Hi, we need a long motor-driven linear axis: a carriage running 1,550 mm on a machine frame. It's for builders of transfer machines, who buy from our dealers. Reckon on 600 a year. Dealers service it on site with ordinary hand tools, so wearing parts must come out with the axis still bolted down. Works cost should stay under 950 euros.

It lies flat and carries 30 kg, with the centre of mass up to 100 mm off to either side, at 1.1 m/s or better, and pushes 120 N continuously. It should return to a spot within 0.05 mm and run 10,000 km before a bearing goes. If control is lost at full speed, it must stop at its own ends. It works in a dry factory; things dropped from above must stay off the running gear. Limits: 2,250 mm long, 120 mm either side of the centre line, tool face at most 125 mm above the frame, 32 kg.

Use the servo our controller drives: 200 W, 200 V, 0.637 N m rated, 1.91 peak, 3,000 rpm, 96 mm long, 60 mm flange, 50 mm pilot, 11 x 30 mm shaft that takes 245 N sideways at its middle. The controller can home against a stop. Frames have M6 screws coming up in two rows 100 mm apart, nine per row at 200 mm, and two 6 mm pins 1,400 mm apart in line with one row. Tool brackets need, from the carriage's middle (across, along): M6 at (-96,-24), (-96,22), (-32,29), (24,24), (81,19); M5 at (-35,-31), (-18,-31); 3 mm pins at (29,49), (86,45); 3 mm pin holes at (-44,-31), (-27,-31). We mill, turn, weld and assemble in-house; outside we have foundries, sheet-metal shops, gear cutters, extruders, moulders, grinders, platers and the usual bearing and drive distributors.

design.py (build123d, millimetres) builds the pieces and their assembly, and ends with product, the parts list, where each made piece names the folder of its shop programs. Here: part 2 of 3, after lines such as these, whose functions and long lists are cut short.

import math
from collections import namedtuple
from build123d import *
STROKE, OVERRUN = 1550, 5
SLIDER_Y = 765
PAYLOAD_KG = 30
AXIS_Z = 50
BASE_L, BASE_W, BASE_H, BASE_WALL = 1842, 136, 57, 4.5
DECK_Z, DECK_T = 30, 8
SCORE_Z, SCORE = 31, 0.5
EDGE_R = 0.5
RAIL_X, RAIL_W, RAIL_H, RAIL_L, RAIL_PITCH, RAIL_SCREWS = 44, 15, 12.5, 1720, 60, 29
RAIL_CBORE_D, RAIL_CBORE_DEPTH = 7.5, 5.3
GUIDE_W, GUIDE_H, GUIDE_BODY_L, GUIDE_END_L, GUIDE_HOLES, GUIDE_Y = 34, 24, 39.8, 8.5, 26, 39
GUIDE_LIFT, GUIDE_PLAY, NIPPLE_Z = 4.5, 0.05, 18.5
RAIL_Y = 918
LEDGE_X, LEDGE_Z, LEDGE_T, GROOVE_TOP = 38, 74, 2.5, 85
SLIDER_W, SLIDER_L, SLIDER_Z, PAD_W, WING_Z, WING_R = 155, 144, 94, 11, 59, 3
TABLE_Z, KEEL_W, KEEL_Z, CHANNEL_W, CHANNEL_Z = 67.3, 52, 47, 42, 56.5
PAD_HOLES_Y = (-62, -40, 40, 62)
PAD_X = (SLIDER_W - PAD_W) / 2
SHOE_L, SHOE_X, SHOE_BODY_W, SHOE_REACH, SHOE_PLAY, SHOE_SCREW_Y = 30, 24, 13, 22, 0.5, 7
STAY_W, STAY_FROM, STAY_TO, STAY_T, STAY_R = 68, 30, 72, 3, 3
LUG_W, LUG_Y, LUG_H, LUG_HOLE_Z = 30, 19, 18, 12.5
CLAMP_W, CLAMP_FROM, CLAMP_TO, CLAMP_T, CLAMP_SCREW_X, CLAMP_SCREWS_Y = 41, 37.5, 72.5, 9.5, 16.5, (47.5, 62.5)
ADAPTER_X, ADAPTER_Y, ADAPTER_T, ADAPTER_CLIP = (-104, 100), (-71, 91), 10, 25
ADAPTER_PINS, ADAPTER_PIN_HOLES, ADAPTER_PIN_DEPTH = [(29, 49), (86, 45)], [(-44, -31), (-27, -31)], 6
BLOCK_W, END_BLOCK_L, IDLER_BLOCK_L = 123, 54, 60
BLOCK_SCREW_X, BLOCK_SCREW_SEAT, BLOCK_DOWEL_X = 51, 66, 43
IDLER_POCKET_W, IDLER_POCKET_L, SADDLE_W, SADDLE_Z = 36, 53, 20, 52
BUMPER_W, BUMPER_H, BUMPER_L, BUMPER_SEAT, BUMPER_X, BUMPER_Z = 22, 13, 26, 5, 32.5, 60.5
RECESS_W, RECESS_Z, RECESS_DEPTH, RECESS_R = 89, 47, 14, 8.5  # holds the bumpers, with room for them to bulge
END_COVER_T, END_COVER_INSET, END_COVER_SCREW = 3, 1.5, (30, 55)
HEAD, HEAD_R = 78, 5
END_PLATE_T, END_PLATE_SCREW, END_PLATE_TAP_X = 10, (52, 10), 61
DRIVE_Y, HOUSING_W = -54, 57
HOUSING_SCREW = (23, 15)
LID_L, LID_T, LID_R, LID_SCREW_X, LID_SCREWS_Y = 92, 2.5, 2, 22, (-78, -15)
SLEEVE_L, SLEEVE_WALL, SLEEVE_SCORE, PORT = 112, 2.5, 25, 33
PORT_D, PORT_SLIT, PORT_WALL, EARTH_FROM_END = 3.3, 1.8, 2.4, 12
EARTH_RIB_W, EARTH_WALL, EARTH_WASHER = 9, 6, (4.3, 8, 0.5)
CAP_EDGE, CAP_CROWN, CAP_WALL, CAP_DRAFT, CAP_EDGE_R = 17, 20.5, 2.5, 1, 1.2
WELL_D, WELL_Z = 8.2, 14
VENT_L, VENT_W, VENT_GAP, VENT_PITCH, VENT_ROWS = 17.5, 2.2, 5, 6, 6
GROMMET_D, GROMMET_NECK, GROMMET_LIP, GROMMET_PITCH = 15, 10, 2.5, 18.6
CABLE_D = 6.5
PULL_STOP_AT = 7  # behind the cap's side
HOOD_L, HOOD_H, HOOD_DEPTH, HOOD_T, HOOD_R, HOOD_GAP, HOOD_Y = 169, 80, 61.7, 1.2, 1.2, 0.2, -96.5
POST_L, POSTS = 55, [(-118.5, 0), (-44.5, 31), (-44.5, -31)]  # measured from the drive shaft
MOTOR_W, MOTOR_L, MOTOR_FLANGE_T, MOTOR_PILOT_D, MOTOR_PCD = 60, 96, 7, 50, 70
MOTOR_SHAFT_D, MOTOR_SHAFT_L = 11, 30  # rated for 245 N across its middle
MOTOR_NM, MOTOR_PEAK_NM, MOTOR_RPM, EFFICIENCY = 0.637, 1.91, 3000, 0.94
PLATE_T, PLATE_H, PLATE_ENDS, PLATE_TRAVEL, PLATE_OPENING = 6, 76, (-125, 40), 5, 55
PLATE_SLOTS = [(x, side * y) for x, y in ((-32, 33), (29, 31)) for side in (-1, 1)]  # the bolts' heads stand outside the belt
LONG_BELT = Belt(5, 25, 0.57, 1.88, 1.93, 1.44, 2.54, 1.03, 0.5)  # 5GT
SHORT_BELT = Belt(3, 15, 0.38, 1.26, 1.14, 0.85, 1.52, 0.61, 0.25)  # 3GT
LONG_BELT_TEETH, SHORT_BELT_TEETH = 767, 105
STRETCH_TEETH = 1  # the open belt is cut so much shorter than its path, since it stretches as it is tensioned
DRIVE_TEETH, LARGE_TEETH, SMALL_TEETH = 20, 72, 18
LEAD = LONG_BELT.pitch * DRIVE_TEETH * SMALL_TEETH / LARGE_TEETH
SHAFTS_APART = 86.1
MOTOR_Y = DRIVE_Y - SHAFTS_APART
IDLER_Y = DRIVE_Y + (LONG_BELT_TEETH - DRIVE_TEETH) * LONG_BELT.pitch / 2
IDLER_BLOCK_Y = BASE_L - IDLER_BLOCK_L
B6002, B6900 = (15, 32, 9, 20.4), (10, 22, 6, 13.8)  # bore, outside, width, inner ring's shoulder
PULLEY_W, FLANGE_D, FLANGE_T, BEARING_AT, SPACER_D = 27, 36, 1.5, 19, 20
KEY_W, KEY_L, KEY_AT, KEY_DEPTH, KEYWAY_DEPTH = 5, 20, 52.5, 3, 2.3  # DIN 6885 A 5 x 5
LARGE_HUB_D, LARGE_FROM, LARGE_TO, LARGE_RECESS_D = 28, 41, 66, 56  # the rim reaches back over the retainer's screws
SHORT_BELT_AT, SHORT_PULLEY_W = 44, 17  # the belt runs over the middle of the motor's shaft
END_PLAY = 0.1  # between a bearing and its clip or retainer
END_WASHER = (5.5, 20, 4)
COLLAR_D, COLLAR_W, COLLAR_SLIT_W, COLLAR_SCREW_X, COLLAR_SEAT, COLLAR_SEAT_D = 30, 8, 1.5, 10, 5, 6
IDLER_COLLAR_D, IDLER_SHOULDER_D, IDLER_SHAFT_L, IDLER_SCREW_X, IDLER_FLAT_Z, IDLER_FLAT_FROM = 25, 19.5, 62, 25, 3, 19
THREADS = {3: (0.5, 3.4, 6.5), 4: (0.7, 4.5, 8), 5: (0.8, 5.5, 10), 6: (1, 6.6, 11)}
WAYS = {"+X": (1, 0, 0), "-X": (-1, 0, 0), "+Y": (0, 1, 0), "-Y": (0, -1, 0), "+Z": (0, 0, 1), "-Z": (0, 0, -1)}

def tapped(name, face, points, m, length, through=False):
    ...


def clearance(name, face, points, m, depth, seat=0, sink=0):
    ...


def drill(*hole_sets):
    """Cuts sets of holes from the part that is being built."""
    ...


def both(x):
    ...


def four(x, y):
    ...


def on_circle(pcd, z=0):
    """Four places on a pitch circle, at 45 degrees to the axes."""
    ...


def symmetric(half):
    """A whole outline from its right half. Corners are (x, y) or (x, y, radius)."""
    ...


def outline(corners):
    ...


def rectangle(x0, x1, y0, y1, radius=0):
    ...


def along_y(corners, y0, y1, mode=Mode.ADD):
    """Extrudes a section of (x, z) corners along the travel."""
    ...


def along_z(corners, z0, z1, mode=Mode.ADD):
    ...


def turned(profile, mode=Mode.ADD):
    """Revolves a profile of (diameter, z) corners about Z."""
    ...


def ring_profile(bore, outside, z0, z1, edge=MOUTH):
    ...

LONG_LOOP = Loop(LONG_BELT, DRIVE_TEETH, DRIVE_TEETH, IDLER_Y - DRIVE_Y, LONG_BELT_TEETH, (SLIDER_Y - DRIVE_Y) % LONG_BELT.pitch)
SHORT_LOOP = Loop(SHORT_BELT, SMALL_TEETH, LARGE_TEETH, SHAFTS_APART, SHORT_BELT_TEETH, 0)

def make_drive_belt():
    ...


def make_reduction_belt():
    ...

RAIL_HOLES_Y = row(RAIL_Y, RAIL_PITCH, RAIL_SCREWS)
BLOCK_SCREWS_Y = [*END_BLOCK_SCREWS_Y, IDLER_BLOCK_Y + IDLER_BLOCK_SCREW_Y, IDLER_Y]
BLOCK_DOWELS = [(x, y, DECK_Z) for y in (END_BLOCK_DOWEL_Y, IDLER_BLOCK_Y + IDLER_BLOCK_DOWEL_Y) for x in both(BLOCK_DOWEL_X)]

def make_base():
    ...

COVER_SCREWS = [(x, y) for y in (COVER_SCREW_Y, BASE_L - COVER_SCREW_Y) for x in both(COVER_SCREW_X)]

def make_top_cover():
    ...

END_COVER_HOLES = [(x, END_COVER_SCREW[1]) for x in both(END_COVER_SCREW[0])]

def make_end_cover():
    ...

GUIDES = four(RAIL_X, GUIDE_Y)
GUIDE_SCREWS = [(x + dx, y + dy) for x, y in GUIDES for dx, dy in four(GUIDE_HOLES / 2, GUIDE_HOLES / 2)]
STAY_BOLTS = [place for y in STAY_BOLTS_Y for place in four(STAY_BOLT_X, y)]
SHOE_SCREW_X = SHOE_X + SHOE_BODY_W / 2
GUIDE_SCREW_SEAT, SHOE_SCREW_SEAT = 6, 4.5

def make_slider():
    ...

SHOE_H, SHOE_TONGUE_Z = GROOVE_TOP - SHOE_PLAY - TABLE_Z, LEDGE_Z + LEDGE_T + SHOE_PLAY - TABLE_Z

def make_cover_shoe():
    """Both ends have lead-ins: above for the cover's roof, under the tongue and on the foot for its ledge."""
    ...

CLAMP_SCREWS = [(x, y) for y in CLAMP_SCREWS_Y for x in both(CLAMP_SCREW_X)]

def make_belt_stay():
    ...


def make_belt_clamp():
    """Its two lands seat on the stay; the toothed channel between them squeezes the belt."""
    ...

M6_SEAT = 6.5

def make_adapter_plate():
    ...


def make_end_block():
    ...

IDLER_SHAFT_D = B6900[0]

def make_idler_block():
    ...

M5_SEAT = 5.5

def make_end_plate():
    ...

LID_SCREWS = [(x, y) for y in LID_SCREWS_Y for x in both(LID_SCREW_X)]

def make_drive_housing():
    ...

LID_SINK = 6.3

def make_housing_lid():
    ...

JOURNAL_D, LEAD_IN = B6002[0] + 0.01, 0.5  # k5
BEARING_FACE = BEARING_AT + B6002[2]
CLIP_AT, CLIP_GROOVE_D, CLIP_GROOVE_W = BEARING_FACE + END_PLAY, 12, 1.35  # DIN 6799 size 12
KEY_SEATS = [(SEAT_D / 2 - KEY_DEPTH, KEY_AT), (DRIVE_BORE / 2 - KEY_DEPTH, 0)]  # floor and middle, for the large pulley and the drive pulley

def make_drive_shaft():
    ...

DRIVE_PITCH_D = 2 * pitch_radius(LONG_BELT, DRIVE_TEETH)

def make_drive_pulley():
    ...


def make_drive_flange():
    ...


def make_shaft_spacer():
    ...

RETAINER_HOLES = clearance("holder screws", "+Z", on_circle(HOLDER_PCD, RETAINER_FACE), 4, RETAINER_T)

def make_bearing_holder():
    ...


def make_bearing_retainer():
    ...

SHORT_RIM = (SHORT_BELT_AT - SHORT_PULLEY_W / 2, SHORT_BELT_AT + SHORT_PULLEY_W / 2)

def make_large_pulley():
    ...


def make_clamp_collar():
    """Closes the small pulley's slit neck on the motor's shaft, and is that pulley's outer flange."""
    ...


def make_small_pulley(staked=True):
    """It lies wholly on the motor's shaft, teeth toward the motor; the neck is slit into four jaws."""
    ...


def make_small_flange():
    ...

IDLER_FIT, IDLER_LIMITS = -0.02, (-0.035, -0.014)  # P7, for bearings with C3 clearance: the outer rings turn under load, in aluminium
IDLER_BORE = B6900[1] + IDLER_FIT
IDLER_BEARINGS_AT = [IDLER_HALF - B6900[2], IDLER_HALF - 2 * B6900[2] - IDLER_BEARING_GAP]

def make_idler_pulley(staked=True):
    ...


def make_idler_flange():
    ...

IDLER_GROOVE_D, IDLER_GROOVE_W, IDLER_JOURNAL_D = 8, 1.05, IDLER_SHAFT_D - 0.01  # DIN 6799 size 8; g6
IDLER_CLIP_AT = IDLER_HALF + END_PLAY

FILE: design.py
IDLER_SHAFT_PROFILE = [
    (0, -IDLER_SHAFT_L / 2), (IDLER_JOURNAL_D - 2 * LEAD_IN, -IDLER_SHAFT_L / 2), (IDLER_JOURNAL_D, LEAD_IN - IDLER_SHAFT_L / 2),
    (IDLER_JOURNAL_D, IDLER_SHAFT_L / 2 - LEAD_IN), (IDLER_JOURNAL_D - 2 * LEAD_IN, IDLER_SHAFT_L / 2), (0, IDLER_SHAFT_L / 2)]
IDLER_SHAFT_HOLES = [clearance("shaft screws", "+Y", [(0, IDLER_FLAT_Z, z) for z in both(IDLER_SCREW_X)], 4, IDLER_FLAT_Z + IDLER_SHAFT_D / 2)]


def make_idler_shaft():
    with BuildPart() as part:
        turned(IDLER_SHAFT_PROFILE)
        for side in both(1):
            turned([(d, side * z) for d, z, _ in rectangle(IDLER_GROOVE_D, 2 * IDLER_SHAFT_D, IDLER_CLIP_AT, IDLER_CLIP_AT + IDLER_GROOVE_W)], Mode.SUBTRACT)
            along_z(rectangle(-IDLER_SHAFT_D, IDLER_SHAFT_D, IDLER_FLAT_Z, IDLER_SHAFT_D), *sorted((side * IDLER_FLAT_FROM, side * IDLER_SHAFT_L)), Mode.SUBTRACT)
        drill(*IDLER_SHAFT_HOLES)
    return part.part


# ---------------------------------------------------------------- Motor plate, sleeve, caps and reduction cover

PLATE_OUTLINE = rectangle(*PLATE_ENDS, -PLATE_H / 2, PLATE_H / 2, 3)
PLATE_PILOT_D = MOTOR_PILOT_D + 0.02
PLATE_HOLES = [
    tapped("motor screws", "+Z", [(x - SHAFTS_APART, y, z) for x, y, z in on_circle(MOTOR_PCD, PLATE_T)], 5, PLATE_T, True),
    tapped("cover posts", "+Z", [(x, y, PLATE_T) for x, y in POSTS], 4, PLATE_T, True),
    clearance("sleeve screws", "+Z", [(x - SHAFTS_APART, y, PLATE_T) for x, y in four(PORT, PORT)], 4, PLATE_T),
]


def make_motor_plate():
    with BuildPart() as part:
        along_z(PLATE_OUTLINE, 0, PLATE_T)
        with BuildSketch():
            SlotCenterToCenter(PLATE_TRAVEL, PLATE_OPENING)
            with Locations(*PLATE_SLOTS):
                SlotCenterToCenter(PLATE_TRAVEL, THREADS[5][1])
            with Locations((-SHAFTS_APART, 0)):
                Circle(PLATE_PILOT_D / 2)
        extrude(amount=PLATE_T, mode=Mode.SUBTRACT)
        drill(*PLATE_HOLES)
    return part.part


def quartered(corners):
    """A whole outline from one quarter, turned four times."""
    return [(*turn(x, y), *rest) for turn in (lambda x, y: (x, y), lambda x, y: (-y, x), lambda x, y: (-x, -y), lambda x, y: (y, -x)) for x, y, *rest in corners]


SLEEVE_OUTSIDE = quartered([
    *[point for y in both(SLEEVE_SCORE) for point in ((HEAD / 2, y - SCORE), (HEAD / 2 - SCORE, y), (HEAD / 2, y + SCORE))], (HEAD / 2, HEAD / 2, HEAD_R)])
SLEEVE_HOLES = [
    *[tapped("screw ports", face, [(x, y, z) for x, y in four(PORT, PORT)], 4, 12) for face, z in (("+Z", SLEEVE_L), ("-Z", 0))],
    tapped("earth screw", "-Y", [(0, -HEAD / 2, SLEEVE_L - EARTH_FROM_END)], 4, EARTH_WALL, True),
]


def sleeve_room():
    """The inside of the sleeve, with an open screw port in each corner and a rib for the earth screw."""
    inside, boss = HEAD / 2 - SLEEVE_WALL, PORT - PORT_D / 2 - PORT_WALL
    with BuildSketch() as sketch:
        add(outline(quartered([(inside, boss, 1), (boss, boss, PORT_D / 2 + PORT_WALL), (boss, inside, 1)])))
        add(outline(symmetric([(EARTH_RIB_W / 2 + SLEEVE_WALL, -inside), (EARTH_RIB_W / 2, EARTH_WALL - HEAD / 2, 1)])), mode=Mode.SUBTRACT)
        with PolarLocations(PORT * math.sqrt(2), 4, 45):
            Circle(PORT_D / 2)
            Rectangle(2 * (PORT_D + PORT_WALL), PORT_SLIT, align=(Align.MAX, Align.CENTER))
    return sketch.sketch


def make_motor_sleeve():
    with BuildPart() as part:
        along_z(SLEEVE_OUTSIDE, 0, SLEEVE_L)
        extrude(sleeve_room(), SLEEVE_L, dir=(0, 0, 1), mode=Mode.SUBTRACT)
        drill(*SLEEVE_HOLES)
    return part.part


CAP_CROWN_R = ((HEAD / 2) ** 2 + (CAP_CROWN - CAP_EDGE) ** 2) / (2 * (CAP_CROWN - CAP_EDGE))
GROMMETS = [(y, GROMMET_NECK / 2) for y in both(GROMMET_PITCH / 2)]


def cap_body(inset):
    """The cap's drafted, crowned form, so much inside its skin."""
    with BuildPart() as part:
        with BuildSketch():
            RectangleRounded(HEAD - 2 * inset, HEAD - 2 * inset, HEAD_R - inset)
        extrude(amount=CAP_CROWN + 1, taper=CAP_DRAFT)
        with Locations((0, 0, CAP_CROWN - CAP_CROWN_R)):
            Cylinder(CAP_CROWN_R - inset, 2 * HEAD, rotation=(90, 0, 0), mode=Mode.INTERSECT)
        fillet(part.faces().sort_by(Axis.Z)[-1].edges(), CAP_EDGE_R)
    return part.part


def cap_room():
    """All that the core forms: the hollow round the four bosses, their holes and the two cable notches."""
    hole, boss, well, step = THREADS[4][1], 9, WELL_D + 3.6, WELL_Z - CAP_WALL
    with BuildPart() as part:
        add(cap_body(CAP_WALL))
        with Locations(*four(PORT, PORT)):
            add(Solid.make_cone(boss / 2 - 0.2, boss / 2, step), mode=Mode.SUBTRACT)
            add(Solid.make_cone(well / 2, well / 2 + 0.2, CAP_CROWN - step, Plane.XY.offset(step)), mode=Mode.SUBTRACT)
            add(Solid.make_cone(hole / 2 + 0.2, hole / 2, WELL_Z))
        for y, z in GROMMETS:
            notch = [(y - z - 0.3, 0), (y + z + 0.3, 0), (y + z - 0.2, 2 * z, z - 0.3), (y - z + 0.2, 2 * z, z - 0.3)]
            add(Solid.extrude((Plane.YZ.offset(HEAD / 2 - 2 * CAP_WALL) * outline(notch)).face(), (3 * CAP_WALL, 0, 0)) & cap_body(0))
    return part.part


def make_vented_cap():
    with BuildPart() as part:
        add(cap_body(0))
        add(cap_room(), mode=Mode.SUBTRACT)
        with Locations(*[(x, y, WELL_Z) for x, y in four(PORT, PORT)]):
            add(Solid.make_cone(WELL_D / 2, WELL_D / 2 + 0.15, CAP_CROWN - WELL_Z), mode=Mode.SUBTRACT)
        with BuildSketch(Plane.XY.offset(CAP_EDGE - CAP_WALL)):
            with GridLocations(VENT_L + VENT_GAP, VENT_PITCH, 2, VENT_ROWS):
                RectangleRounded(VENT_L, VENT_W, 0.6)
        extrude(amount=CAP_CROWN, mode=Mode.SUBTRACT)
    return part.part


HOOD_BEND = HOOD_R + HOOD_T
HOOD_HOLES = [(DRIVE_Y + x - HOOD_Y, y) for x, y in POSTS]


def hood_wall(half):
    """Section of one wall with its bend, from the edge of the flat face."""
    return [(half - HOOD_BEND, 0), (half, 0, HOOD_BEND), (half, HOOD_DEPTH), (half - HOOD_T, HOOD_DEPTH), (half - HOOD_T, HOOD_T, HOOD_R), (half - HOOD_BEND, HOOD_T)]


def make_reduction_cover():
    flat_x, flat_y = HOOD_L / 2 - HOOD_BEND, HOOD_H / 2 - HOOD_BEND
    with BuildPart() as part:
        along_z(rectangle(-flat_x, flat_x, -flat_y, flat_y), 0, HOOD_T)
        for side in both(1):
            extrude(Plane.YZ * outline([(side * y, *rest) for y, *rest in hood_wall(HOOD_H / 2)]), flat_x, both=True)
            extrude(Plane.XZ * outline([(side * x, *rest) for x, *rest in hood_wall(HOOD_L / 2)]), flat_y, both=True)
            # The long walls lap over the ends of the short ones
            along_z(rectangle(-HOOD_L / 2, HOOD_L / 2, side * (HOOD_H / 2 - HOOD_T), side * HOOD_H / 2), HOOD_BEND + HOOD_GAP, HOOD_DEPTH)
            along_z(rectangle(side * (HOOD_L / 2 - HOOD_T), side * HOOD_L / 2, *both(HOOD_H / 2 - HOOD_T - HOOD_GAP)), HOOD_BEND + HOOD_GAP, HOOD_DEPTH)
        with Locations(*HOOD_HOLES):
            Hole(THREADS[4][1] / 2)
    return part.part


# ---------------------------------------------------------------- Bought units

def rail_section(play=0):
    r, top = RAIL_W / 2 + play, RAIL_H + play
    return symmetric([(r, 0), (r, 3 + play), (r - 2, 5 + play), (r - 2, 7.5 - play), (r, 9.5 - play), (r, top - 1.5), (r - 1.5, top)])


def make_rail():
    with BuildPart() as part:
        along_y(rail_section(), -RAIL_L / 2, RAIL_L / 2)
        with Locations(*[(0, y - RAIL_Y, RAIL_H) for y in RAIL_HOLES_Y]):
            CounterBoreHole(THREADS[4][1] / 2, RAIL_CBORE_D / 2, RAIL_CBORE_DEPTH, RAIL_H)
    return part.part


GUIDE_TAPS = [(x, y, GUIDE_H) for x, y in four(GUIDE_HOLES / 2, GUIDE_HOLES / 2)]
GUIDE_TAP_DEPTH = 6


def make_guide_block():
    half = GUIDE_W / 2
    with BuildPart() as part:
        along_y(symmetric([(half - 2, GUIDE_LIFT), (half, GUIDE_LIFT + 2), (half, GUIDE_H, EDGE_R), (8, GUIDE_H), (7.5, GUIDE_H - 0.4)]), *both(GUIDE_BODY_L / 2))
        along_y(rail_section(GUIDE_PLAY), *both(GUIDE_BODY_L / 2), Mode.SUBTRACT)
        with Locations(*GUIDE_TAPS):
            Hole(2, GUIDE_TAP_DEPTH)
    return part.part


def make_guide_end():
    """Ball return cap with its wiper, two screw heads and the grease port."""
    half, cap = GUIDE_W / 2 - 0.5, GUIDE_END_L - 2.3
    with BuildPart() as part:
        along_y(symmetric([(half - 2, GUIDE_LIFT), (half, GUIDE_LIFT + 2), (half, GUIDE_H - 1, 2)]), 0, cap)
        along_y(symmetric([(half - 2.5, GUIDE_LIFT), (half - 0.5, GUIDE_LIFT + 2), (half - 0.5, GUIDE_H - 1.5, 2)]), cap, cap + 1.3)
        along_y(rail_section(GUIDE_PLAY), 0, GUIDE_END_L, Mode.SUBTRACT)
        with BuildSketch(Plane.XZ.offset(-GUIDE_END_L)):
            with Locations(*[(x, 11) for x in both(12.5)]):
                Circle(2.2)
            with Locations((0, NIPPLE_Z)):
                RegularPolygon(2.5, 6, major_radius=False)
        extrude(amount=1)
    return part.part


def make_grease_nipple():
    with BuildPart() as part:
        turned([(0, 0), (3, 0), (3, 1.5), (4.5, 2.5), (4.5, 3.5), (3, 4.7), (0, 4.7)])
    return part.part


ROTOR_D, ROTOR_FROM, ROTOR_TO, MOTOR_BODY_L = 30, -62, -16, 74


def make_motor():
    half = MOTOR_W / 2
    with BuildPart() as part:
        along_z(quartered([(half, half - 3), (half - 3, half)]), -MOTOR_FLANGE_T, 0)
        along_z(quartered([(half, half - 11), (half - 11, half - 11, 5.5), (half - 11, half)]), -MOTOR_BODY_L, -MOTOR_FLANGE_T)
        turned([(0, -MOTOR_L), (50, -MOTOR_L), (54, 2 - MOTOR_L), (54, -MOTOR_BODY_L), (0, -MOTOR_BODY_L)])
        turned([(0, 0), (MOTOR_PILOT_D, 0), (MOTOR_PILOT_D, 2.5), (MOTOR_PILOT_D - 1, 3), (0, 3)])
        turned(rotor_profile(0.05, 3), Mode.SUBTRACT)
        with Locations(*on_circle(MOTOR_PCD)):
            Hole(THREADS[5][1] / 2, MOTOR_FLANGE_T)
    return part.part


def rotor_profile(play, top):
    shaft, drum, tail = MOTOR_SHAFT_D + 2 * play, ROTOR_D + 20 * play, 8 - MOTOR_L - play
    return [(0, tail), (shaft, tail), (shaft, ROTOR_FROM - play), (drum, ROTOR_FROM - play), (drum, ROTOR_TO + play), (shaft, ROTOR_TO + play), (shaft, top), (0, top)]


def make_motor_rotor():
    with BuildPart() as part:
        turned(rotor_profile(0, MOTOR_SHAFT_L))
        chamfer(part.edges().sort_by(Axis.Z)[-1], LEAD_IN)
    return part.part


def make_bumper():
    with BuildPart() as part:
        along_z(rectangle(*both(BUMPER_W / 2), *both(BUMPER_H / 2), 1), 0, BUMPER_L)
        with Locations((0, 0, BUMPER_L)):
            CounterBoreHole(4.3 / 2, 7.4 / 2, BUMPER_L - BUMPER_SEAT)
    return part.part


def make_cover_post():
    with BuildPart() as part:
        with BuildSketch():
            RegularPolygon(3.5, 6, major_radius=False)
        extrude(amount=POST_L)
        Cylinder(2, PLATE_T, align=(Align.CENTER, Align.CENTER, Align.MAX))
        with Locations((0, 0, POST_L)):
            Hole(2, 10)
    return part.part


def make_key():
    with BuildPart() as part:
        with BuildSketch(Plane.YZ):
            SlotOverall(KEY_L, KEY_W, rotation=90)
        extrude(amount=KEY_W)
    return part.part


def make_grommet():
    z = CAP_WALL + 0.2
    with BuildPart() as part:
        turned([(CABLE_D, -z - 1.5), (GROMMET_D - 1, -z - 1.5), (GROMMET_D, -z), (GROMMET_NECK, -z), (GROMMET_NECK, 0), (GROMMET_D, 0), (GROMMET_D, GROMMET_LIP - 1),
                (GROMMET_D - 2, GROMMET_LIP), (GROMMET_NECK, GROMMET_LIP), (GROMMET_NECK - 1.5, 2 * GROMMET_LIP + 1), (CABLE_D, 2 * GROMMET_LIP + 1)])
    return part.part


# Plugs in their boots: cable, length of the sleeve behind, of the flare and of the hood, the hood's width and height inside, then columns, rows and pitch of the sockets
Boot = namedtuple("Boot", "cable sleeve flare hood width height columns rows pitch")
POWER_BOOT, SIGNAL_BOOT = Boot(CABLE_D, 26, 20, 20, 15, 12, 2, 2, 4.2), Boot(CABLE_D, 33, 20, 22, 30, 15, 5, 2, 4.2)
BOOT_WALL, BOOT_NECK, SHRINK_GAP = 1.1, 2, 0.6


def boot_form(boot, wall):
    with BuildPart() as part:
        with BuildSketch(Plane.XY.offset(BOOT_NECK)):
            RectangleRounded(boot.cable + 2 * wall, boot.cable + 2 * wall, boot.cable / 2 + wall - 0.2)
        with BuildSketch(Plane.XY.offset(BOOT_NECK + boot.flare)):
            RectangleRounded(boot.width + 2 * wall, boot.height + 2 * wall, 3 + wall)
        loft()
        extrude(part.faces().sort_by(Axis.Z)[-1], boot.hood)
        extrude(part.faces().sort_by(Axis.Z)[0], BOOT_NECK)
    return part.part


def booted_plug(boot):
    start, nose = BOOT_NECK + boot.flare, boot.hood - 7
    with BuildPart() as part:
        add(boot_form(boot, BOOT_WALL))
        add(boot_form(boot, 0), mode=Mode.SUBTRACT)
        along_z(rectangle(*both(boot.width / 2 + 0.3), *both(boot.height / 2 + 0.3), 3.3), start, start + 4)
        with BuildSketch(Plane.XY.offset(start)):
            RectangleRounded(boot.columns * boot.pitch + 1, boot.rows * boot.pitch + 1, 1)
            with Locations(((boot.columns * boot.pitch + 1) / 2, 0)):
                Rectangle(2, 3)
        extrude(amount=nose)
        with BuildSketch(Plane.XY.offset(start + nose)):
            with GridLocations(boot.pitch, boot.pitch, boot.columns, boot.rows):
                Circle(boot.pitch / 3)
        extrude(amount=-7, mode=Mode.SUBTRACT)
    return part.part


def shrink_sleeve(boot):
    return washer(boot.cable, boot.cable + 2 * BOOT_WALL, boot.sleeve)


def cable_tie(width, apart):
    with BuildPart() as part:
        with BuildSketch():
            SlotOverall(apart + width + 2, width + 2)
            SlotOverall(apart + width, width, mode=Mode.SUBTRACT)
        extrude(amount=1.5, both=True)
        with Locations((apart / 2 + width / 2 + 2.5, 0)):
            Box(4, 5, 4.5)
    return part.part


# ---------------------------------------------------------------- Standard parts

LID_SCREW_L, STAY_BOLT_L, PLATE_BOLT_L, M5_WASHER_T = 8, 12, 16, 1


def hex_socket(across, top, depth):
    extrude(Plane.XY.offset(top) * Face(Wire.make_polygon([(across / math.sqrt(3) * math.cos(k * math.pi / 3), across / math.sqrt(3) * math.sin(k * math.pi / 3)) for k in range(6)])),
            depth, dir=(0, 0, -1), mode=Mode.SUBTRACT)


def cross_recess(span, top, depth):
    for plane in (Plane.XZ, Plane.YZ):
        extrude(plane * outline([(-span / 2, top), (-span / 6, top - depth), (span / 6, top - depth), (span / 2, top)]), span / 9, both=True, mode=Mode.SUBTRACT)


def shank(m, length):
    return [(0, -length), (0.78 * m, -length), (m, 0.12 * m - length)]


def cap_screw(m, length):
    head, key = {3: (5.5, 2.5), 4: (7, 3), 5: (8.5, 4), 6: (10, 5)}[m]
    with BuildPart() as part:
        turned([*shank(m, length), (m, 0), (head, 0), (head, 0.9 * m), (0.9 * head, m), (0, m)])
        hex_socket(key, m, 0.55 * m)
    return part.part


def washer_screw(length):
    """M5 socket screw with its captive washer; the origin lies under the washer."""
    with BuildPart() as part:
        add(Pos(0, 0, M5_WASHER_T) * cap_screw(5, length))
        Cylinder(5, M5_WASHER_T, align=(Align.CENTER, Align.CENTER, Align.MIN))
    return part.part


def domed_head(m, length, head, height, side, flat):
    with BuildPart() as part:
        with BuildSketch(Plane.XZ):
            with BuildLine():
                Polyline((flat / 2, height), (0, height), *[(d / 2, z) for d, z in shank(m, length)], (m / 2, 0), (head / 2, 0), (head / 2, side))
                RadiusArc((head / 2, side), (flat / 2, height), -0.6 * head)
            make_face()
        revolve(axis=Axis.Z)
    return part.part


def button_screw(length):
    with BuildPart() as part:
        add(domed_head(4, length, 7.6, 2.2, 0.35, 3.1))
        hex_socket(2.5, 2.2, 1.3)
    return part.part


def pan_screw(length):
    with BuildPart() as part:
        add(domed_head(4, length, 8, 3.1, 1.4, 4.9))
        cross_recess(4.4, 3.1, 1.9)
    return part.part


def make_lid_screw():
    with BuildPart() as part:
        turned([*shank(3, LID_SCREW_L), (3, (3 - LID_SINK) / 2), (LID_SINK, 0), (0, 0)])
        cross_recess(3.2, 0, 1.6)
    return part.part


def washer(bore, outside, thickness):
    with BuildPart() as part:
        with BuildSketch():
            Circle(outside / 2)
            Circle(bore / 2, mode=Mode.SUBTRACT)
        extrude(amount=thickness)
    return part.part


def make_lock_nut():
    with BuildPart() as part:
        with BuildSketch():
            RegularPolygon(4, 6, major_radius=False)
        extrude(amount=6.2)
        turned([(5, 0), (8, 0), (9.3, 0.5), (9.3, 4.2), (8, 4.7), (7.5, 4.7), (6.4, 6.2), (5, 6.2)], Mode.INTERSECT)
    return part.part


def dowel(d, length):
    with BuildPart() as part:
        Cylinder(d / 2, length, align=(Align.CENTER, Align.CENTER, Align.MIN))
        chamfer(part.edges().filter_by(GeomType.CIRCLE), d / 10)
    return part.part


def e_clip(groove_d, outside, thickness):
    with BuildPart() as part:
        with BuildSketch():
            Circle(outside / 2)
            Circle(groove_d / 2, mode=Mode.SUBTRACT)
            Rectangle(outside, 0.85 * groove_d, align=(Align.MIN, Align.CENTER), mode=Mode.SUBTRACT)
        extrude(amount=thickness)
    return part.part


def inner_ring(bearing):
    bore, _, width, shoulder = bearing
    with BuildPart() as part:
        turned(ring_profile(bore, shoulder, 0, width))
    return part.part

def outer_ring(bearing):
    """The outer ring with its balls and sunk seals."""
    _, outside, width, shoulder = bearing
    inside, rim = shoulder + 0.1, outside - (outside - shoulder) / 2.2
    with BuildPart() as part:
        turned([(inside, 0.3), (rim, 0.3), (rim, 0), (outside - 0.6, 0), (outside, 0.3), (outside, width - 0.3), (outside - 0.6, width), (rim, width), (rim, width - 0.3), (inside, width - 0.3)])
    return part.part


# ---------------------------------------------------------------- Assembly

def facing(way, x, y, z):
    """A place whose Z points that way; across the robot, its X runs along the travel."""
    return Location(Plane((x, y, z), x_dir=(0, 1, 0) if way[1] == "X" else (1, 0, 0), z_dir=WAYS[way]))


def meshed(loop, which, teeth):
    """Turns a pulley so that a groove takes a tooth of its belt."""
    return Rot(0, 0, (loop.mesh_angle(which) - 180 / teeth) % (360 / teeth))


def aimed(at, toward, across):
    way = (Vector(toward) - Vector(at)).normalized()
    return Location(Plane(at, x_dir=Vector(across) - way * way.dot(Vector(across)), z_dir=way))


def copies(name, count, first=1):
    return [f"{name}-{k}" for k in range(first, first + count)]


def put(names, way="+Z", travel=30, **more):
    return {"put": [names] if isinstance(names, str) else names, "from": list(WAYS.get(way, way)), "travel": travel, **more}


if __name__ == "__main__":
    on_slider = Pos(0, SLIDER_Y, 0)
    drive_axis, motor_axis = (facing("-X", 0, y, AXIS_Z) for y in (DRIVE_Y, MOTOR_Y))
    flip = Rot(180, 0, 0)
    left, sleeve_end, head_top = HOUSING_W / 2, SLEEVE_L - HOUSING_W / 2, AXIS_Z + HEAD / 2
    on_plate = drive_axis * Pos(0, 0, left + PLATE_T)
    # The key ties the large pulley to the drive pulley: of the drive pulley's 20 meshing places, one suits the short belt best
    large_turn = meshed(SHORT_LOOP, 1, LARGE_TEETH).orientation.Z
    drive_turn = min(((-LONG_LOOP.mesh_angle(0) - 180 / DRIVE_TEETH + 360 / DRIVE_TEETH * k) for k in range(DRIVE_TEETH)), key=lambda a: abs(math.remainder(a - large_turn, 360 / LARGE_TEETH)))
    on_shaft = drive_axis * Rot(0, 0, drive_turn)
    on_rotor = motor_axis * meshed(SHORT_LOOP, 0, SMALL_TEETH)
    on_small, on_collar = (on_rotor * Pos(0, 0, z) for z in SHORT_RIM)
    idler_shaft = facing("+X", 0, IDLER_Y, AXIS_Z)
    on_idler = idler_shaft * meshed(LONG_LOOP, 1, DRIVE_TEETH)
    caps = [facing("+X", sleeve_end, MOTOR_Y, AXIS_Z), facing("+X", left, DRIVE_Y, AXIS_Z)]
    guides = [on_slider * Pos(x, y, DECK_Z) for x, y in GUIDES]
    stays = [on_slider * Rot(0, 0, angle) for angle in (0, 180)]
    bumpers = [facing(way, x, y, BUMPER_Z) for way, y in (("+Y", END_BLOCK_L - RECESS_DEPTH), ("-Y", IDLER_BLOCK_Y + RECESS_DEPTH)) for x in both(BUMPER_X)]
    earth = facing("-Z", sleeve_end - EARTH_FROM_END, MOTOR_Y, AXIS_Z - HEAD / 2)
    plate_top = SLIDER_Z + ADAPTER_T
    lug_z, lug_face = TABLE_Z + LUG_HOLE_Z, LUG_Y + STAY_T

    # The two leads: from the motor's back, past a tie that stops them behind each grommet, through three more ties to their boots
    grommet_x, grommet_y = sleeve_end + GROMMET_NECK / 2, MOTOR_Y + HEAD / 2
    power_z, signal_z = AXIS_Z + GROMMET_PITCH / 2, AXIS_Z - GROMMET_PITCH / 2
    power_boot, signal_boot = aimed((19, 7, 107), (-45, 3, 127), (0, 1, 0)), aimed((-15, 2, 104.5), (-82, -36, 104), (0, 1, 0))
    ties = [aimed((85.5, -35.5, 87.5), (76, -16, 99), (5, -1, 4)), aimed((46.5, 2.5, 99.8), (20, 10, 101), (0, 0, 1))]
    boot_tie = power_boot * Pos(0, 0, 20) * Rot(0, 0, -90) * Pos(-4.5, 0, 0)

    def through(place, x, *along):
        plane = Plane(place)
        return [["frame", list(plane.from_local_coords((x, 0, z))), list(plane.z_dir)] for z in along]

    def lead(z, side, boot, boot_place, between):
        return [["frame", [MOTOR_L - left, MOTOR_Y + 8, z], [1, 0, 0]], ["frame", [grommet_x, MOTOR_Y + 29, z], [0, 1, 0]], *[["frame", [grommet_x, grommet_y + y, z], [0, 1, 0]] for y in (1 - PULL_STOP_AT, 6)],
                *[point for tie in ties for point in through(tie, side * CABLE_D / 2, -2, 2)], *between,
                *through(boot_place, 0, 0, 18, 22, boot.sleeve + SHRINK_GAP + BOOT_NECK + boot.flare)]

    rail, guide, guide_end, stay, clamp, shoe = make_rail(), make_guide_block(), make_guide_end(), make_belt_stay(), make_belt_clamp(), make_cover_shoe()
    cap, bumper, post, grommet, drive_flange, idler_flange = make_vented_cap(), make_bumper(), make_cover_post(), make_grommet(), make_drive_flange(), make_idler_flange()
    m3x20, m4x10, m4x12, m4x16, m6x16 = cap_screw(3, 20), cap_screw(4, 10), cap_screw(4, 12), cap_screw(4, 16), cap_screw(6, 16)
    m5x12, m5x16, m5x30, m5x45, m6x25 = cap_screw(5, 12), cap_screw(5, 16), cap_screw(5, 30), cap_screw(5, 45), cap_screw(6, 25)
    button_m4x20, button_m4x8, pan_m4x10, lid_screw = button_screw(20), button_screw(8), pan_screw(10), make_lid_screw()
    stay_bolt, plate_bolt = washer_screw(STAY_BOLT_L), washer_screw(PLATE_BOLT_L)
    washer_m6, pin_3x12, pin_5x14, pin_5x24, pin_6x16 = washer(6.4, 12, 1.6), dowel(3, 12), dowel(5, 14), dowel(5, 24), dowel(6, 16)
    inner_6002, outer_6002, inner_6900, outer_6900, clip_8, tie = inner_ring(B6002), outer_ring(B6002), inner_ring(B6900), outer_ring(B6900), e_clip(8, 16, 1), cable_tie(CABLE_D, CABLE_D)
    nipple, pull_stop, key = make_grease_nipple(), cable_tie(CABLE_D, 0), make_key()
    drive_bearings = [drive_axis * turn * Pos(0, 0, BEARING_AT) for turn in (Location(), flip)]
    idler_bearings = [idler_shaft * turn * Pos(0, 0, z) for z in IDLER_BEARINGS_AT for turn in (Location(), flip)]

    assembly = Compound(children=[
        Location() * make_base(),  # Base-1
        *[Pos(x, RAIL_Y, DECK_Z) * rail for x in both(RAIL_X)],  # Rail
        *[Pos(x, y, DECK_Z + RAIL_H - RAIL_CBORE_DEPTH) * m4x16 for x in both(RAIL_X) for y in RAIL_HOLES_Y],  # Rail screw
        *[place * guide for place in guides],  # Guide block
        *[place * Rot(0, 0, angle) * Pos(0, GUIDE_BODY_L / 2, 0) * guide_end for place in guides for angle in (0, 180)],  # Guide end
        *[facing("+Y" if y > 0 else "-Y", x, SLIDER_Y + y + math.copysign(GUIDE_BODY_L / 2 + GUIDE_END_L, y), DECK_Z + NIPPLE_Z) * nipple for x, y in GUIDES],  # Grease nipple
        on_slider * make_slider(),  # Slider-1
        *[on_slider * Pos(x, y, TABLE_Z - GUIDE_SCREW_SEAT) * m4x12 for x, y in GUIDE_SCREWS],  # Guide screw
        *[place * Pos(0, 0, TABLE_Z) * stay for place in stays],  # Belt stay
        *[place * Pos(0, 0, TABLE_Z) * clamp for place in stays],  # Belt clamp
        *[place * Pos(x, y, TABLE_Z + STAY_T) * m4x12 for place in stays for x, y in CLAMP_SCREWS],  # Clamp screw
        *[on_slider * Pos(x, y, TABLE_Z + STAY_T) * stay_bolt for x, y in STAY_BOLTS],  # Stay bolt
        facing("+Y", 0, SLIDER_Y + lug_face, lug_z) * cap_screw(5, 60),  # Tension bolt-1
        facing("-Y", 0, SLIDER_Y - lug_face, lug_z) * make_lock_nut(),  # Tension nut-1
        *[place * Pos(SHOE_X, 0, TABLE_Z) * shoe for place in stays],  # Cover shoe
        *[on_slider * Pos(x, y, TABLE_Z + SHOE_H - SHOE_SCREW_SEAT) * m3x20 for x, y in four(SHOE_SCREW_X, SHOE_SCREW_Y)],  # Shoe screw
        on_slider * Pos(0, 0, SLIDER_Z) * make_adapter_plate(),  # Adapter plate-1
        *[on_slider * Pos(x, 0, SLIDER_Z - 10) * pin_6x16 for x in both(PAD_X)],  # Adapter dowel
        *[on_slider * Pos(x, PAD_HOLES_Y[0], plate_top) * washer_m6 for x in both(PAD_X)],  # Adapter washer
        *[on_slider * Pos(x, PAD_HOLES_Y[0], plate_top + 1.6) * m6x25 for x in both(PAD_X)],  # Front adapter bolt
        *[on_slider * Pos(x, PAD_HOLES_Y[-1], plate_top - M6_SEAT) * m6x16 for x in both(PAD_X)],  # Rear adapter bolt
        *[on_slider * Pos(x, y, plate_top - ADAPTER_PIN_DEPTH) * pin_3x12 for x, y in ADAPTER_PINS],  # Locating pin
        Location() * make_end_block(),  # End block-1
        Pos(0, IDLER_BLOCK_Y, 0) * make_idler_block(),  # Idler block-1
        *[Pos(x, y, z - DECK_T) * pin_5x14 for x, y, z in BLOCK_DOWELS],  # Block dowel
        *[Pos(x, y, BLOCK_SCREW_SEAT) * m5x45 for y in BLOCK_SCREWS_Y[:3] for x in both(BLOCK_SCREW_X)],  # Block screw
        *[Pos(x, IDLER_Y, SADDLE_Z) * m5x30 for x in both(BLOCK_SCREW_X)],  # Saddle screw
        *[place * bumper for place in bumpers],  # Bumper
        *[place * Pos(0, 0, BUMPER_SEAT) * m4x12 for place in bumpers],  # Bumper screw
        idler_shaft * make_idler_shaft(),  # Idler shaft-1
        on_idler * make_idler_pulley(),  # Idler pulley-1
        *[on_idler * turn * Pos(0, 0, PULLEY_W / 2) * idler_flange for turn in (Location(), flip)],  # Idler flange
        *[place * inner_6900 for place in idler_bearings],  # Idler bearing inner
        *[place * outer_6900 for place in idler_bearings],  # Idler bearing outer
        *[place * Pos(0, 0, B6900[2] + END_PLAY) * clip_8 for place in idler_bearings[:2]],  # Idler clip
        *[Pos(x, IDLER_Y, AXIS_Z + IDLER_FLAT_Z) * m4x16 for x in both(IDLER_SCREW_X)],  # Idler screw
        Pos(0, 0, AXIS_Z) * make_end_plate(),  # End plate-1
        *[facing("-Y", x, M6_SEAT - END_PLATE_T, AXIS_Z + z) * m6x16 for x, z in four(*END_PLATE_SCREW)],  # End plate screw
        *[facing("+Y", x, -END_PLATE_T / 2 - 12, AXIS_Z) * pin_5x24 for x in both(HOUSING_SCREW[0])],  # Head dowel
        Pos(0, DRIVE_Y, AXIS_Z) * make_drive_housing(),  # Drive housing-1
        *[facing("+Y", x, -M5_SEAT, AXIS_Z + z) * m5x16 for x, z in four(*HOUSING_SCREW)],  # Housing screw
        on_shaft * make_drive_shaft(),  # Drive shaft-1
        on_shaft * make_drive_pulley(),  # Drive pulley-1
        *[on_shaft * turn * Pos(0, 0, PULLEY_W / 2) * drive_flange for turn in (Location(), flip)],  # Drive flange
        *[place * inner_6002 for place in drive_bearings],  # Drive bearing inner
        *[place * outer_6002 for place in drive_bearings],  # Drive bearing outer
        drive_bearings[1] * Pos(0, 0, B6002[2] + END_PLAY) * e_clip(CLIP_GROOVE_D, 23, 1.3),  # Drive clip-1
        drive_axis * make_bearing_holder(),  # Bearing holder-1
        drive_axis * make_bearing_retainer(),  # Bearing retainer-1
        *[drive_axis * Pos(*point) * m4x16 for point in RETAINER_HOLES.points],  # Holder screw
        on_shaft * Pos(0, 0, BEARING_FACE) * make_shaft_spacer(),  # Shaft spacer-1
        *[on_shaft * Pos(floor, 0, at) * key for floor, at in KEY_SEATS],  # Key
        on_shaft * make_large_pulley(),  # Large pulley-1
        on_shaft * Pos(0, 0, LARGE_TO) * washer(*END_WASHER),  # End washer-1
        on_shaft * Pos(0, 0, LARGE_TO + END_WASHER[2]) * m5x12,  # End screw-1
        facing("+X", -LONG_BELT.width / 2, DRIVE_Y, AXIS_Z) * make_drive_belt(),  # Drive belt-1
        drive_axis * Pos(0, 0, left) * make_motor_plate(),  # Motor plate-1
        *[on_plate * Pos(x, y) * plate_bolt for x, y in PLATE_SLOTS],  # Plate bolt
        motor_axis * Pos(0, 0, left) * make_motor(),  # Motor-1
        motor_axis * Pos(0, 0, left) * make_motor_rotor(),  # Motor rotor-1
        *[motor_axis * Pos(*point) * flip * m5x12 for point in on_circle(MOTOR_PCD, left - MOTOR_FLANGE_T)],  # Motor screw
        on_small * make_small_pulley(),  # Small pulley-1
        on_small * flip * make_small_flange(),  # Small flange-1
        on_collar * make_clamp_collar(),  # Clamp collar-1
        on_collar * Pos(COLLAR_SCREW_X, COLLAR_SEAT, COLLAR_W / 2) * Rot(-90, 0, 0) * cap_screw(3, 12),  # Collar screw-1
        motor_axis * Pos(0, 0, SHORT_BELT_AT - SHORT_BELT.width / 2) * make_reduction_belt(),  # Reduction belt-1
        facing("+X", -left, MOTOR_Y, AXIS_Z) * make_motor_sleeve(),  # Motor sleeve-1
        *[motor_axis * Pos(x, y, left + PLATE_T) * m4x16 for x, y in four(PORT, PORT)],  # Sleeve screw
        earth * washer(*EARTH_WASHER),  # Earth washer-1
        earth * Pos(0, 0, EARTH_WASHER[2]) * pan_screw(6),  # Earth screw-1
        *[place * cap for place in caps],  # Vented cap
        *[place * Pos(x, y, WELL_Z) * button_m4x20 for place in caps for x, y in four(PORT, PORT)],  # Cap screw
        *[facing("+Y", grommet_x, grommet_y, z) * grommet for z in (power_z, signal_z)],  # Grommet
        *[on_plate * Pos(x, y) * post for x, y in POSTS],  # Cover post
        facing("+X", -left - PLATE_T - POST_L - HOOD_T, HOOD_Y, AXIS_Z) * make_reduction_cover(),  # Reduction cover-1
        *[on_plate * Pos(x, y, POST_L + HOOD_T) * button_m4x8 for x, y in POSTS],  # Reduction cover screw
        Pos(0, 0, head_top) * make_housing_lid(),  # Housing lid-1
        *[Pos(x, y, head_top + LID_T) * lid_screw for x, y in LID_SCREWS],  # Lid screw
        Location() * make_top_cover(),  # Top cover-1
        *[Pos(x, y, LEDGE_Z + LEDGE_T) * m4x10 for x, y in COVER_SCREWS],  # Top cover screw
        facing("-Y", 0, BASE_L + END_COVER_T, 0) * make_end_cover(),  # End cover-1
        *[facing("+Y", x, BASE_L + END_COVER_T, z) * pan_m4x10 for x, z in END_COVER_HOLES],  # End cover screw
        power_boot * shrink_sleeve(POWER_BOOT),  # Power sleeve-1
        signal_boot * shrink_sleeve(SIGNAL_BOOT),  # Resolver sleeve-1
        power_boot * Pos(0, 0, POWER_BOOT.sleeve + SHRINK_GAP) * booted_plug(POWER_BOOT),  # Power plug-1
        signal_boot * Pos(0, 0, SIGNAL_BOOT.sleeve + SHRINK_GAP) * booted_plug(SIGNAL_BOOT),  # Resolver plug-1
        *[place * tie for place in ties],  # Cable tie
        boot_tie * cable_tie(10, 9),  # Boot tie-1
        *[aimed((grommet_x, grommet_y - PULL_STOP_AT, z), (grommet_x, grommet_y, z), (0, 0, z - AXIS_Z)) * pull_stop for z in (power_z, signal_z)],  # Pull stop
    ])

    def made(name, material, finish, **more):
        return {name: {"folder": name.lower().replace(" ", "_"), "material": material, "finish": finish, **more}}

    def thread(male, m, start, end):
        return {"male": male, "d": m, "pitch": THREADS[m][0], "from": list(start), "to": list(end)}

    def bought(name, finish, *pieces, **more):
        return {piece: {"bought": name, "finish": finish, **more} for piece in pieces}

    profile, billet, silver, bright, dark = "aluminium 6063-T6", "aluminium 6061-T6", "anodised aluminium", "zinc steel", "blackened steel"
    guide_name, motor_name = "linear guide size 15, EGR15U rail 1720 with two EGH15CA blocks", "AC servo motor 200 W 200 V 1.5 A with resolver, 60 mm flange, 11 mm shaft"
    slider_parts = [
        "Slider-1", *copies("Guide block", 4), *copies("Guide end", 8), *copies("Grease nipple", 4), *copies("Guide screw", 16), *copies("Belt stay", 2), *copies("Belt clamp", 2), *copies("Clamp screw", 8),
        *copies("Stay bolt", 8), "Tension bolt-1", "Tension nut-1", *copies("Cover shoe", 2), *copies("Shoe screw", 4), "Adapter plate-1",
        *copies("Adapter dowel", 2), *copies("Adapter washer", 2), *copies("Front adapter bolt", 2), *copies("Rear adapter bolt", 2), *copies("Locating pin", 2)]
    home = END_BLOCK_L - RECESS_DEPTH + BUMPER_L + OVERRUN + SLIDER_L / 2 - SLIDER_Y
    thrust = 2000 * math.pi / LEAD * EFFICIENCY

    product = {
        "name": "Belt-driven single-axis robot B14HL-1550",
        "yearly": 600,
        "pieces": {
            **made("Base", profile, silver), **made("Top cover", profile, silver), **made("Slider", profile, silver), **made("Motor sleeve", profile, silver),
            **made("End block", billet, silver), **made("Idler block", billet, "black anodised aluminium"), **made("End plate", billet, silver), **made("Drive housing", billet, silver),
            **made("Housing lid", "stainless steel 304", "stainless steel"), **made("End cover", "ABS", "grey plastic"),
            **made("Vented cap", "ABS", "#7fa9b8 plastic"), **made("Reduction cover", "steel DC01", "#6f9fa8 paint"),
            **made("Adapter plate", "mild steel S235", "nickel"), **made("Motor plate", "mild steel S235", bright),
            **made("Belt stay", "mild steel S235", bright), **made("Belt clamp", billet, "aluminium"), **made("Cover shoe", "acetal (POM)", "white plastic"),
            **made("Drive shaft", "steel C45", dark), **made("Drive pulley", billet, silver),
            **made("Drive flange", "free-cutting steel 11SMnPb30", dark), **made("Shaft spacer", "free-cutting steel 11SMnPb30", dark),
            **made("Bearing holder", billet, "aluminium"), **made("Bearing retainer", billet, "aluminium"), **made("Large pulley", billet, silver),
            **made("Clamp collar", "steel C45", dark), **made("Small pulley", billet, silver, set=True), **made("Small flange", "galvanised steel DX51D", bright),
            **made("Idler pulley", billet, silver, set=True), **made("Idler flange", "galvanised steel DX51D", bright), **made("Idler shaft", "steel C45", dark),
            **bought(guide_name, "steel", "Rail", material="steel", grams=2150),
            **bought(guide_name, "steel", "Guide block", material="steel", grams=135, threads=[thread(False, 4, (x, y, z), (x, y, z - GUIDE_TAP_DEPTH)) for x, y, z in GUIDE_TAPS]),
            **bought(guide_name, "black plastic", "Guide end", material="acetal (POM)", grams=7),
            **bought(guide_name, "steel", "Grease nipple", material="steel", grams=0.4),
            **bought(motor_name, "black paint", "Motor", material="aluminium", grams=720),
            **bought(motor_name, "steel", "Motor rotor", material="steel", grams=280),
            **bought(f"open-ended timing belt 5GT x 25, glass cords, cut to {(LONG_BELT_TEETH - STRETCH_TEETH) * LONG_BELT.pitch - 2 * CLAMP_FROM:g}", "black rubber", "Drive belt", material="rubber", grams=380),
            **bought("timing belt 315-3GT-15", "black rubber", "Reduction belt", material="rubber", grams=12),
            **bought("BEARING 6002", "steel", "Drive bearing inner", "Drive bearing outer"),
            **bought("BEARING 6900", "steel", "Idler bearing inner", "Idler bearing outer"),  # sealed, with C3 clearance
            **bought("DIN6799 12", dark, "Drive clip"), **bought("DIN6799 8", dark, "Idler clip"),
            **bought("parallel key DIN 6885 A 5x5x20", "steel", "Key", material="steel", grams=4),
            **bought("shaft end washer 5.5 x 20 x 4", bright, "End washer", material="steel", grams=9),
            **bought(f"urethane bumper block {BUMPER_W} x {BUMPER_H} x {BUMPER_L}, 95 Shore A, counterbored for M4", "black rubber", "Bumper", material="TPU", grams=8),
            **bought("hexagon spacer M4 x 55, male and female", "brass", "Cover post", material="brass", grams=19, threads=[thread(True, 4, (0, 0, 0), (0, 0, -PLATE_T)), thread(False, 4, (0, 0, POST_L), (0, 0, POST_L - 10))]),
            **bought("strain relief grommet for 6.5 mm cable", "black rubber", "Grommet", material="rubber", grams=1),
            **bought("motor plug with PVC boot, 4 poles, keyed, 250 V 10 A", "black rubber", "Power plug", material="PVC", grams=10),
            **bought("resolver plug with PVC boot, 10 poles, keyed", "black rubber", "Resolver plug", material="PVC", grams=16),
            **bought("heat-shrink sleeve 9 mm, cut to length", "black rubber", "Power sleeve", "Resolver sleeve", material="PVC", grams=1),
            **bought("cable tie 3 x 100", "black plastic", "Cable tie", "Boot tie", "Pull stop", material="PA6", grams=0.3),
            **bought("ISO 7046 countersunk cross-head screw M3x8", bright, "Lid screw", material="steel", grams=0.5, threads=[thread(True, 3, (0, 0, -1.7), (0, 0, -LID_SCREW_L))]),
            **bought("serrated lock washer DIN 6798 A 4.3", bright, "Earth washer", material="steel", grams=0.2),
            **bought("ISO4762 M3x12", dark, "Collar screw"), **bought("ISO4762 M3x20", dark, "Shoe screw"), **bought("ISO4762 M4x10", dark, "Top cover screw"),
            **bought("ISO4762 M4x12", dark, "Guide screw", "Clamp screw", "Bumper screw"),
            **bought("ISO4762 M4x16", dark, "Rail screw", "Idler screw", "Holder screw", "Sleeve screw"),
            **bought("ISO4762 M5x12", dark, "End screw", "Motor screw"), **bought("ISO4762 M5x16", dark, "Housing screw"),
            **bought("socket screw with captive washer M5x12, ISO 10644", dark, "Stay bolt", material="steel", grams=3.5, threads=[thread(True, 5, (0, 0, 0), (0, 0, M5_WASHER_T - STAY_BOLT_L))]),
            **bought("socket screw with captive washer M5x16, ISO 10644", dark, "Plate bolt", material="steel", grams=4, threads=[thread(True, 5, (0, 0, 0), (0, 0, M5_WASHER_T - PLATE_BOLT_L))]),
            **bought("ISO4762 M5x30", dark, "Saddle screw"), **bought("ISO4762 M5x45", dark, "Block screw"), **bought("ISO4762 M5x60", dark, "Tension bolt"),
            **bought("ISO4762 M6x16", "chrome", "End plate screw"), **bought("ISO4762 M6x16", dark, "Rear adapter bolt"), **bought("ISO4762 M6x25", dark, "Front adapter bolt"),
            **bought("ISO7380 M4x20", bright, "Cap screw"), **bought("ISO7045 M4x6", bright, "Earth screw"),
            **bought("ISO7380 M4x8", bright, "Reduction cover screw"), **bought("ISO7045 M4x10", bright, "End cover screw"),
            **bought("ISO7040 M5", bright, "Tension nut"), **bought("ISO7089 M6", dark, "Adapter washer"),
            **bought("ISO2338 3x12", "steel", "Locating pin"), **bought("ISO2338 5x14", "steel", "Block dowel"),
            **bought("ISO2338 5x24", "steel", "Head dowel"), **bought("ISO2338 6x16", "steel", "Adapter dowel"),
        },
        "tolerances": {"Idler pulley": {
            "datums": [[IDLER_BORE / 2, 0, IDLER_BEARINGS_AT[0]], [(IDLER_COLLAR_D + DRIVE_PITCH_D) / 4, 0, -PULLEY_W / 2]],
            "features": [{"at": [IDLER_BORE / 2, 0, z], "size": [round(limit - IDLER_FIT, 3) for limit in IDLER_LIMITS]} for z in both(IDLER_BEARINGS_AT[0])]}},
        "bodies": {
            "frame": ["Base-1"],
            "slider": slider_parts,
            "drive shaft": ["Drive shaft-1", "Drive pulley-1", *copies("Drive flange", 2), *copies("Drive bearing inner", 2), "Drive clip-1", "Shaft spacer-1", *copies("Key", 2), "Large pulley-1", "End washer-1", "End screw-1"],
            "rotor": ["Motor rotor-1", "Small pulley-1", "Small flange-1", "Clamp collar-1", "Collar screw-1"],
            "idler": ["Idler pulley-1", *copies("Idler flange", 2), *copies("Idler bearing outer", 4)],
        },
        "joins": [
            *[[pin, "Base-1", "press"] for pin in copies("Block dowel", 4)],
            *[[pin, "End plate-1", "press"] for pin in copies("Head dowel", 2)],
            *[[pin, "Slider-1", "press"] for pin in copies("Adapter dowel", 2)],
            *[[pin, "Adapter plate-1", "press"] for pin in copies("Locating pin", 2)],
            *[[ring, "Drive shaft-1", "press"] for ring in ("Drive pulley-1", *copies("Drive bearing inner", 2))],
            *[[ring, "Idler pulley-1", "press"] for ring in copies("Idler bearing outer", 4)],
            *[["Idler pulley-1", flange, "stake"] for flange in copies("Idler flange", 2)],
            ["Small pulley-1", "Small flange-1", "stake"], ["Clamp collar-1", "Small pulley-1", "clamp"], ["Small pulley-1", "Motor rotor-1", "clamp"],
        ],
        # Belt tension is set in the slots of the stays and of the motor plate, which are then bolted fast. The bumpers stand beyond the range.
        "joints": [
            {"name": "travel", "type": "slide", "on": "frame", "moves": "slider", "at": [0, SLIDER_Y, DECK_Z + RAIL_H / 2], "axis": [0, 1, 0], "range": [home, home + STROKE]},
            {"name": "drive shaft", "type": "hinge", "on": "frame", "moves": "drive shaft", "at": [0, DRIVE_Y, AXIS_Z], "axis": [-1, 0, 0]},
            {"name": "motor shaft", "type": "hinge", "on": "frame", "moves": "rotor", "at": [0, MOTOR_Y, AXIS_Z], "axis": [-1, 0, 0]},
            {"name": "idler", "type": "hinge", "on": "frame", "moves": "idler", "at": [0, IDLER_Y, AXIS_Z], "axis": [-1, 0, 0]},
        ],
        "couples": [
            {"follows": "drive shaft", "drive": "travel", "ratio": 360 / (DRIVE_TEETH * LONG_BELT.pitch), "between": ["Drive pulley-1", "Belt clamp-2"], "belt": "Drive belt-1"},
            {"follows": "idler", "drive": "travel", "ratio": 360 / (DRIVE_TEETH * LONG_BELT.pitch), "between": ["Idler pulley-1", "Belt clamp-1"], "belt": "Drive belt-1"},
            {"follows": "motor shaft", "drive": "drive shaft", "ratio": LARGE_TEETH / SMALL_TEETH, "between": ["Small pulley-1", "Large pulley-1"], "belt": "Reduction belt-1"},
        ],
        "drives": [{"joint": "travel", "by": ["Motor-1", "Motor rotor-1"], "rated": round(MOTOR_NM * thrust), "peak": round(MOTOR_PEAK_NM * thrust), "speed": MOTOR_RPM / 60 * LEAD, "brake": False}],
        "tools": [{"on": "Adapter plate-1", "at": [0, SLIDER_Y, plate_top], "payload_kg": PAYLOAD_KG}],
        # Supply: the separate controller takes 200 to 230 V single phase; it holds the fuse and the overload trip, and its stop button and guard switch cut the motor's power.
        # Motor: amplifier U, V, W, 200 V, 1.5 A rated and 4.5 A peak, with earth, by the 4 x 0.75 mm2 lead and the 10 A power plug.
        # Resolver: the controller's excitation (7 V, 50 mA) and its sine and cosine inputs, by three shielded pairs and the resolver plug.
        # Frame: earthed through the power lead, and by the machine's earth wire on the M4 screw under the sleeve. The axis has no brake, switch, fan or board.
        "cables": [
            {"d": CABLE_D, "finish": "black rubber", "through": lead(power_z, 1, POWER_BOOT, power_boot, [])},
            {"d": CABLE_D, "finish": "black rubber", "through": lead(signal_z, -1, SIGNAL_BOOT, signal_boot, [["frame", [24, 8, 97.5], [-1, 0, 0.1]], *through(boot_tie, -4.5, -1, 1)])},
        ],
        # Screws that turn or ride on the slider, and those of the bumpers, go in with medium threadlocker.
        # The slider's shoulder is pushed against the two left guide blocks, and their screws are tightened first.
        # The tension bolt is drawn up to LONG_BELT_N (500 N against a peak thrust of 451 N), not to a torque; the stay bolts then carry the belt.
        # The motor plate is drawn back to SHORT_BELT_N, which puts 220 N on the middle of the motor's shaft.
        "order": [
            {"put": ["Base-1"]},
            put(copies("Block dowel", 4), travel=40),
            put(copies("Rail", 2), travel=40), put(copies("Rail screw", 2 * RAIL_SCREWS), travel=40),
            *[put([f"Guide block-{k}", *copies("Guide end", 2, 2 * k - 1), f"Grease nipple-{k}"], "+Y", 1200) for k in (1, 3, 2, 4)],
            # The slider and the adapter plate take their pins on the anvil, before they are fitted, so that no press force goes through the guide blocks.
            {"group": "slider", "steps": [{"put": ["Slider-1"]}, put(copies("Adapter dowel", 2))]},
            put("@slider", travel=40), put(copies("Guide screw", 16), travel=50),
            put("End block-1", travel=40), put("Idler block-1", travel=40), put(copies("Block screw", 6), travel=70), put(copies("Saddle screw", 2), travel=70),
            put(copies("Bumper", 2), "+Y"), put(copies("Bumper screw", 2), "+Y"), put(copies("Bumper", 2, 3), "-Y"), put(copies("Bumper screw", 2, 3), "-Y"),
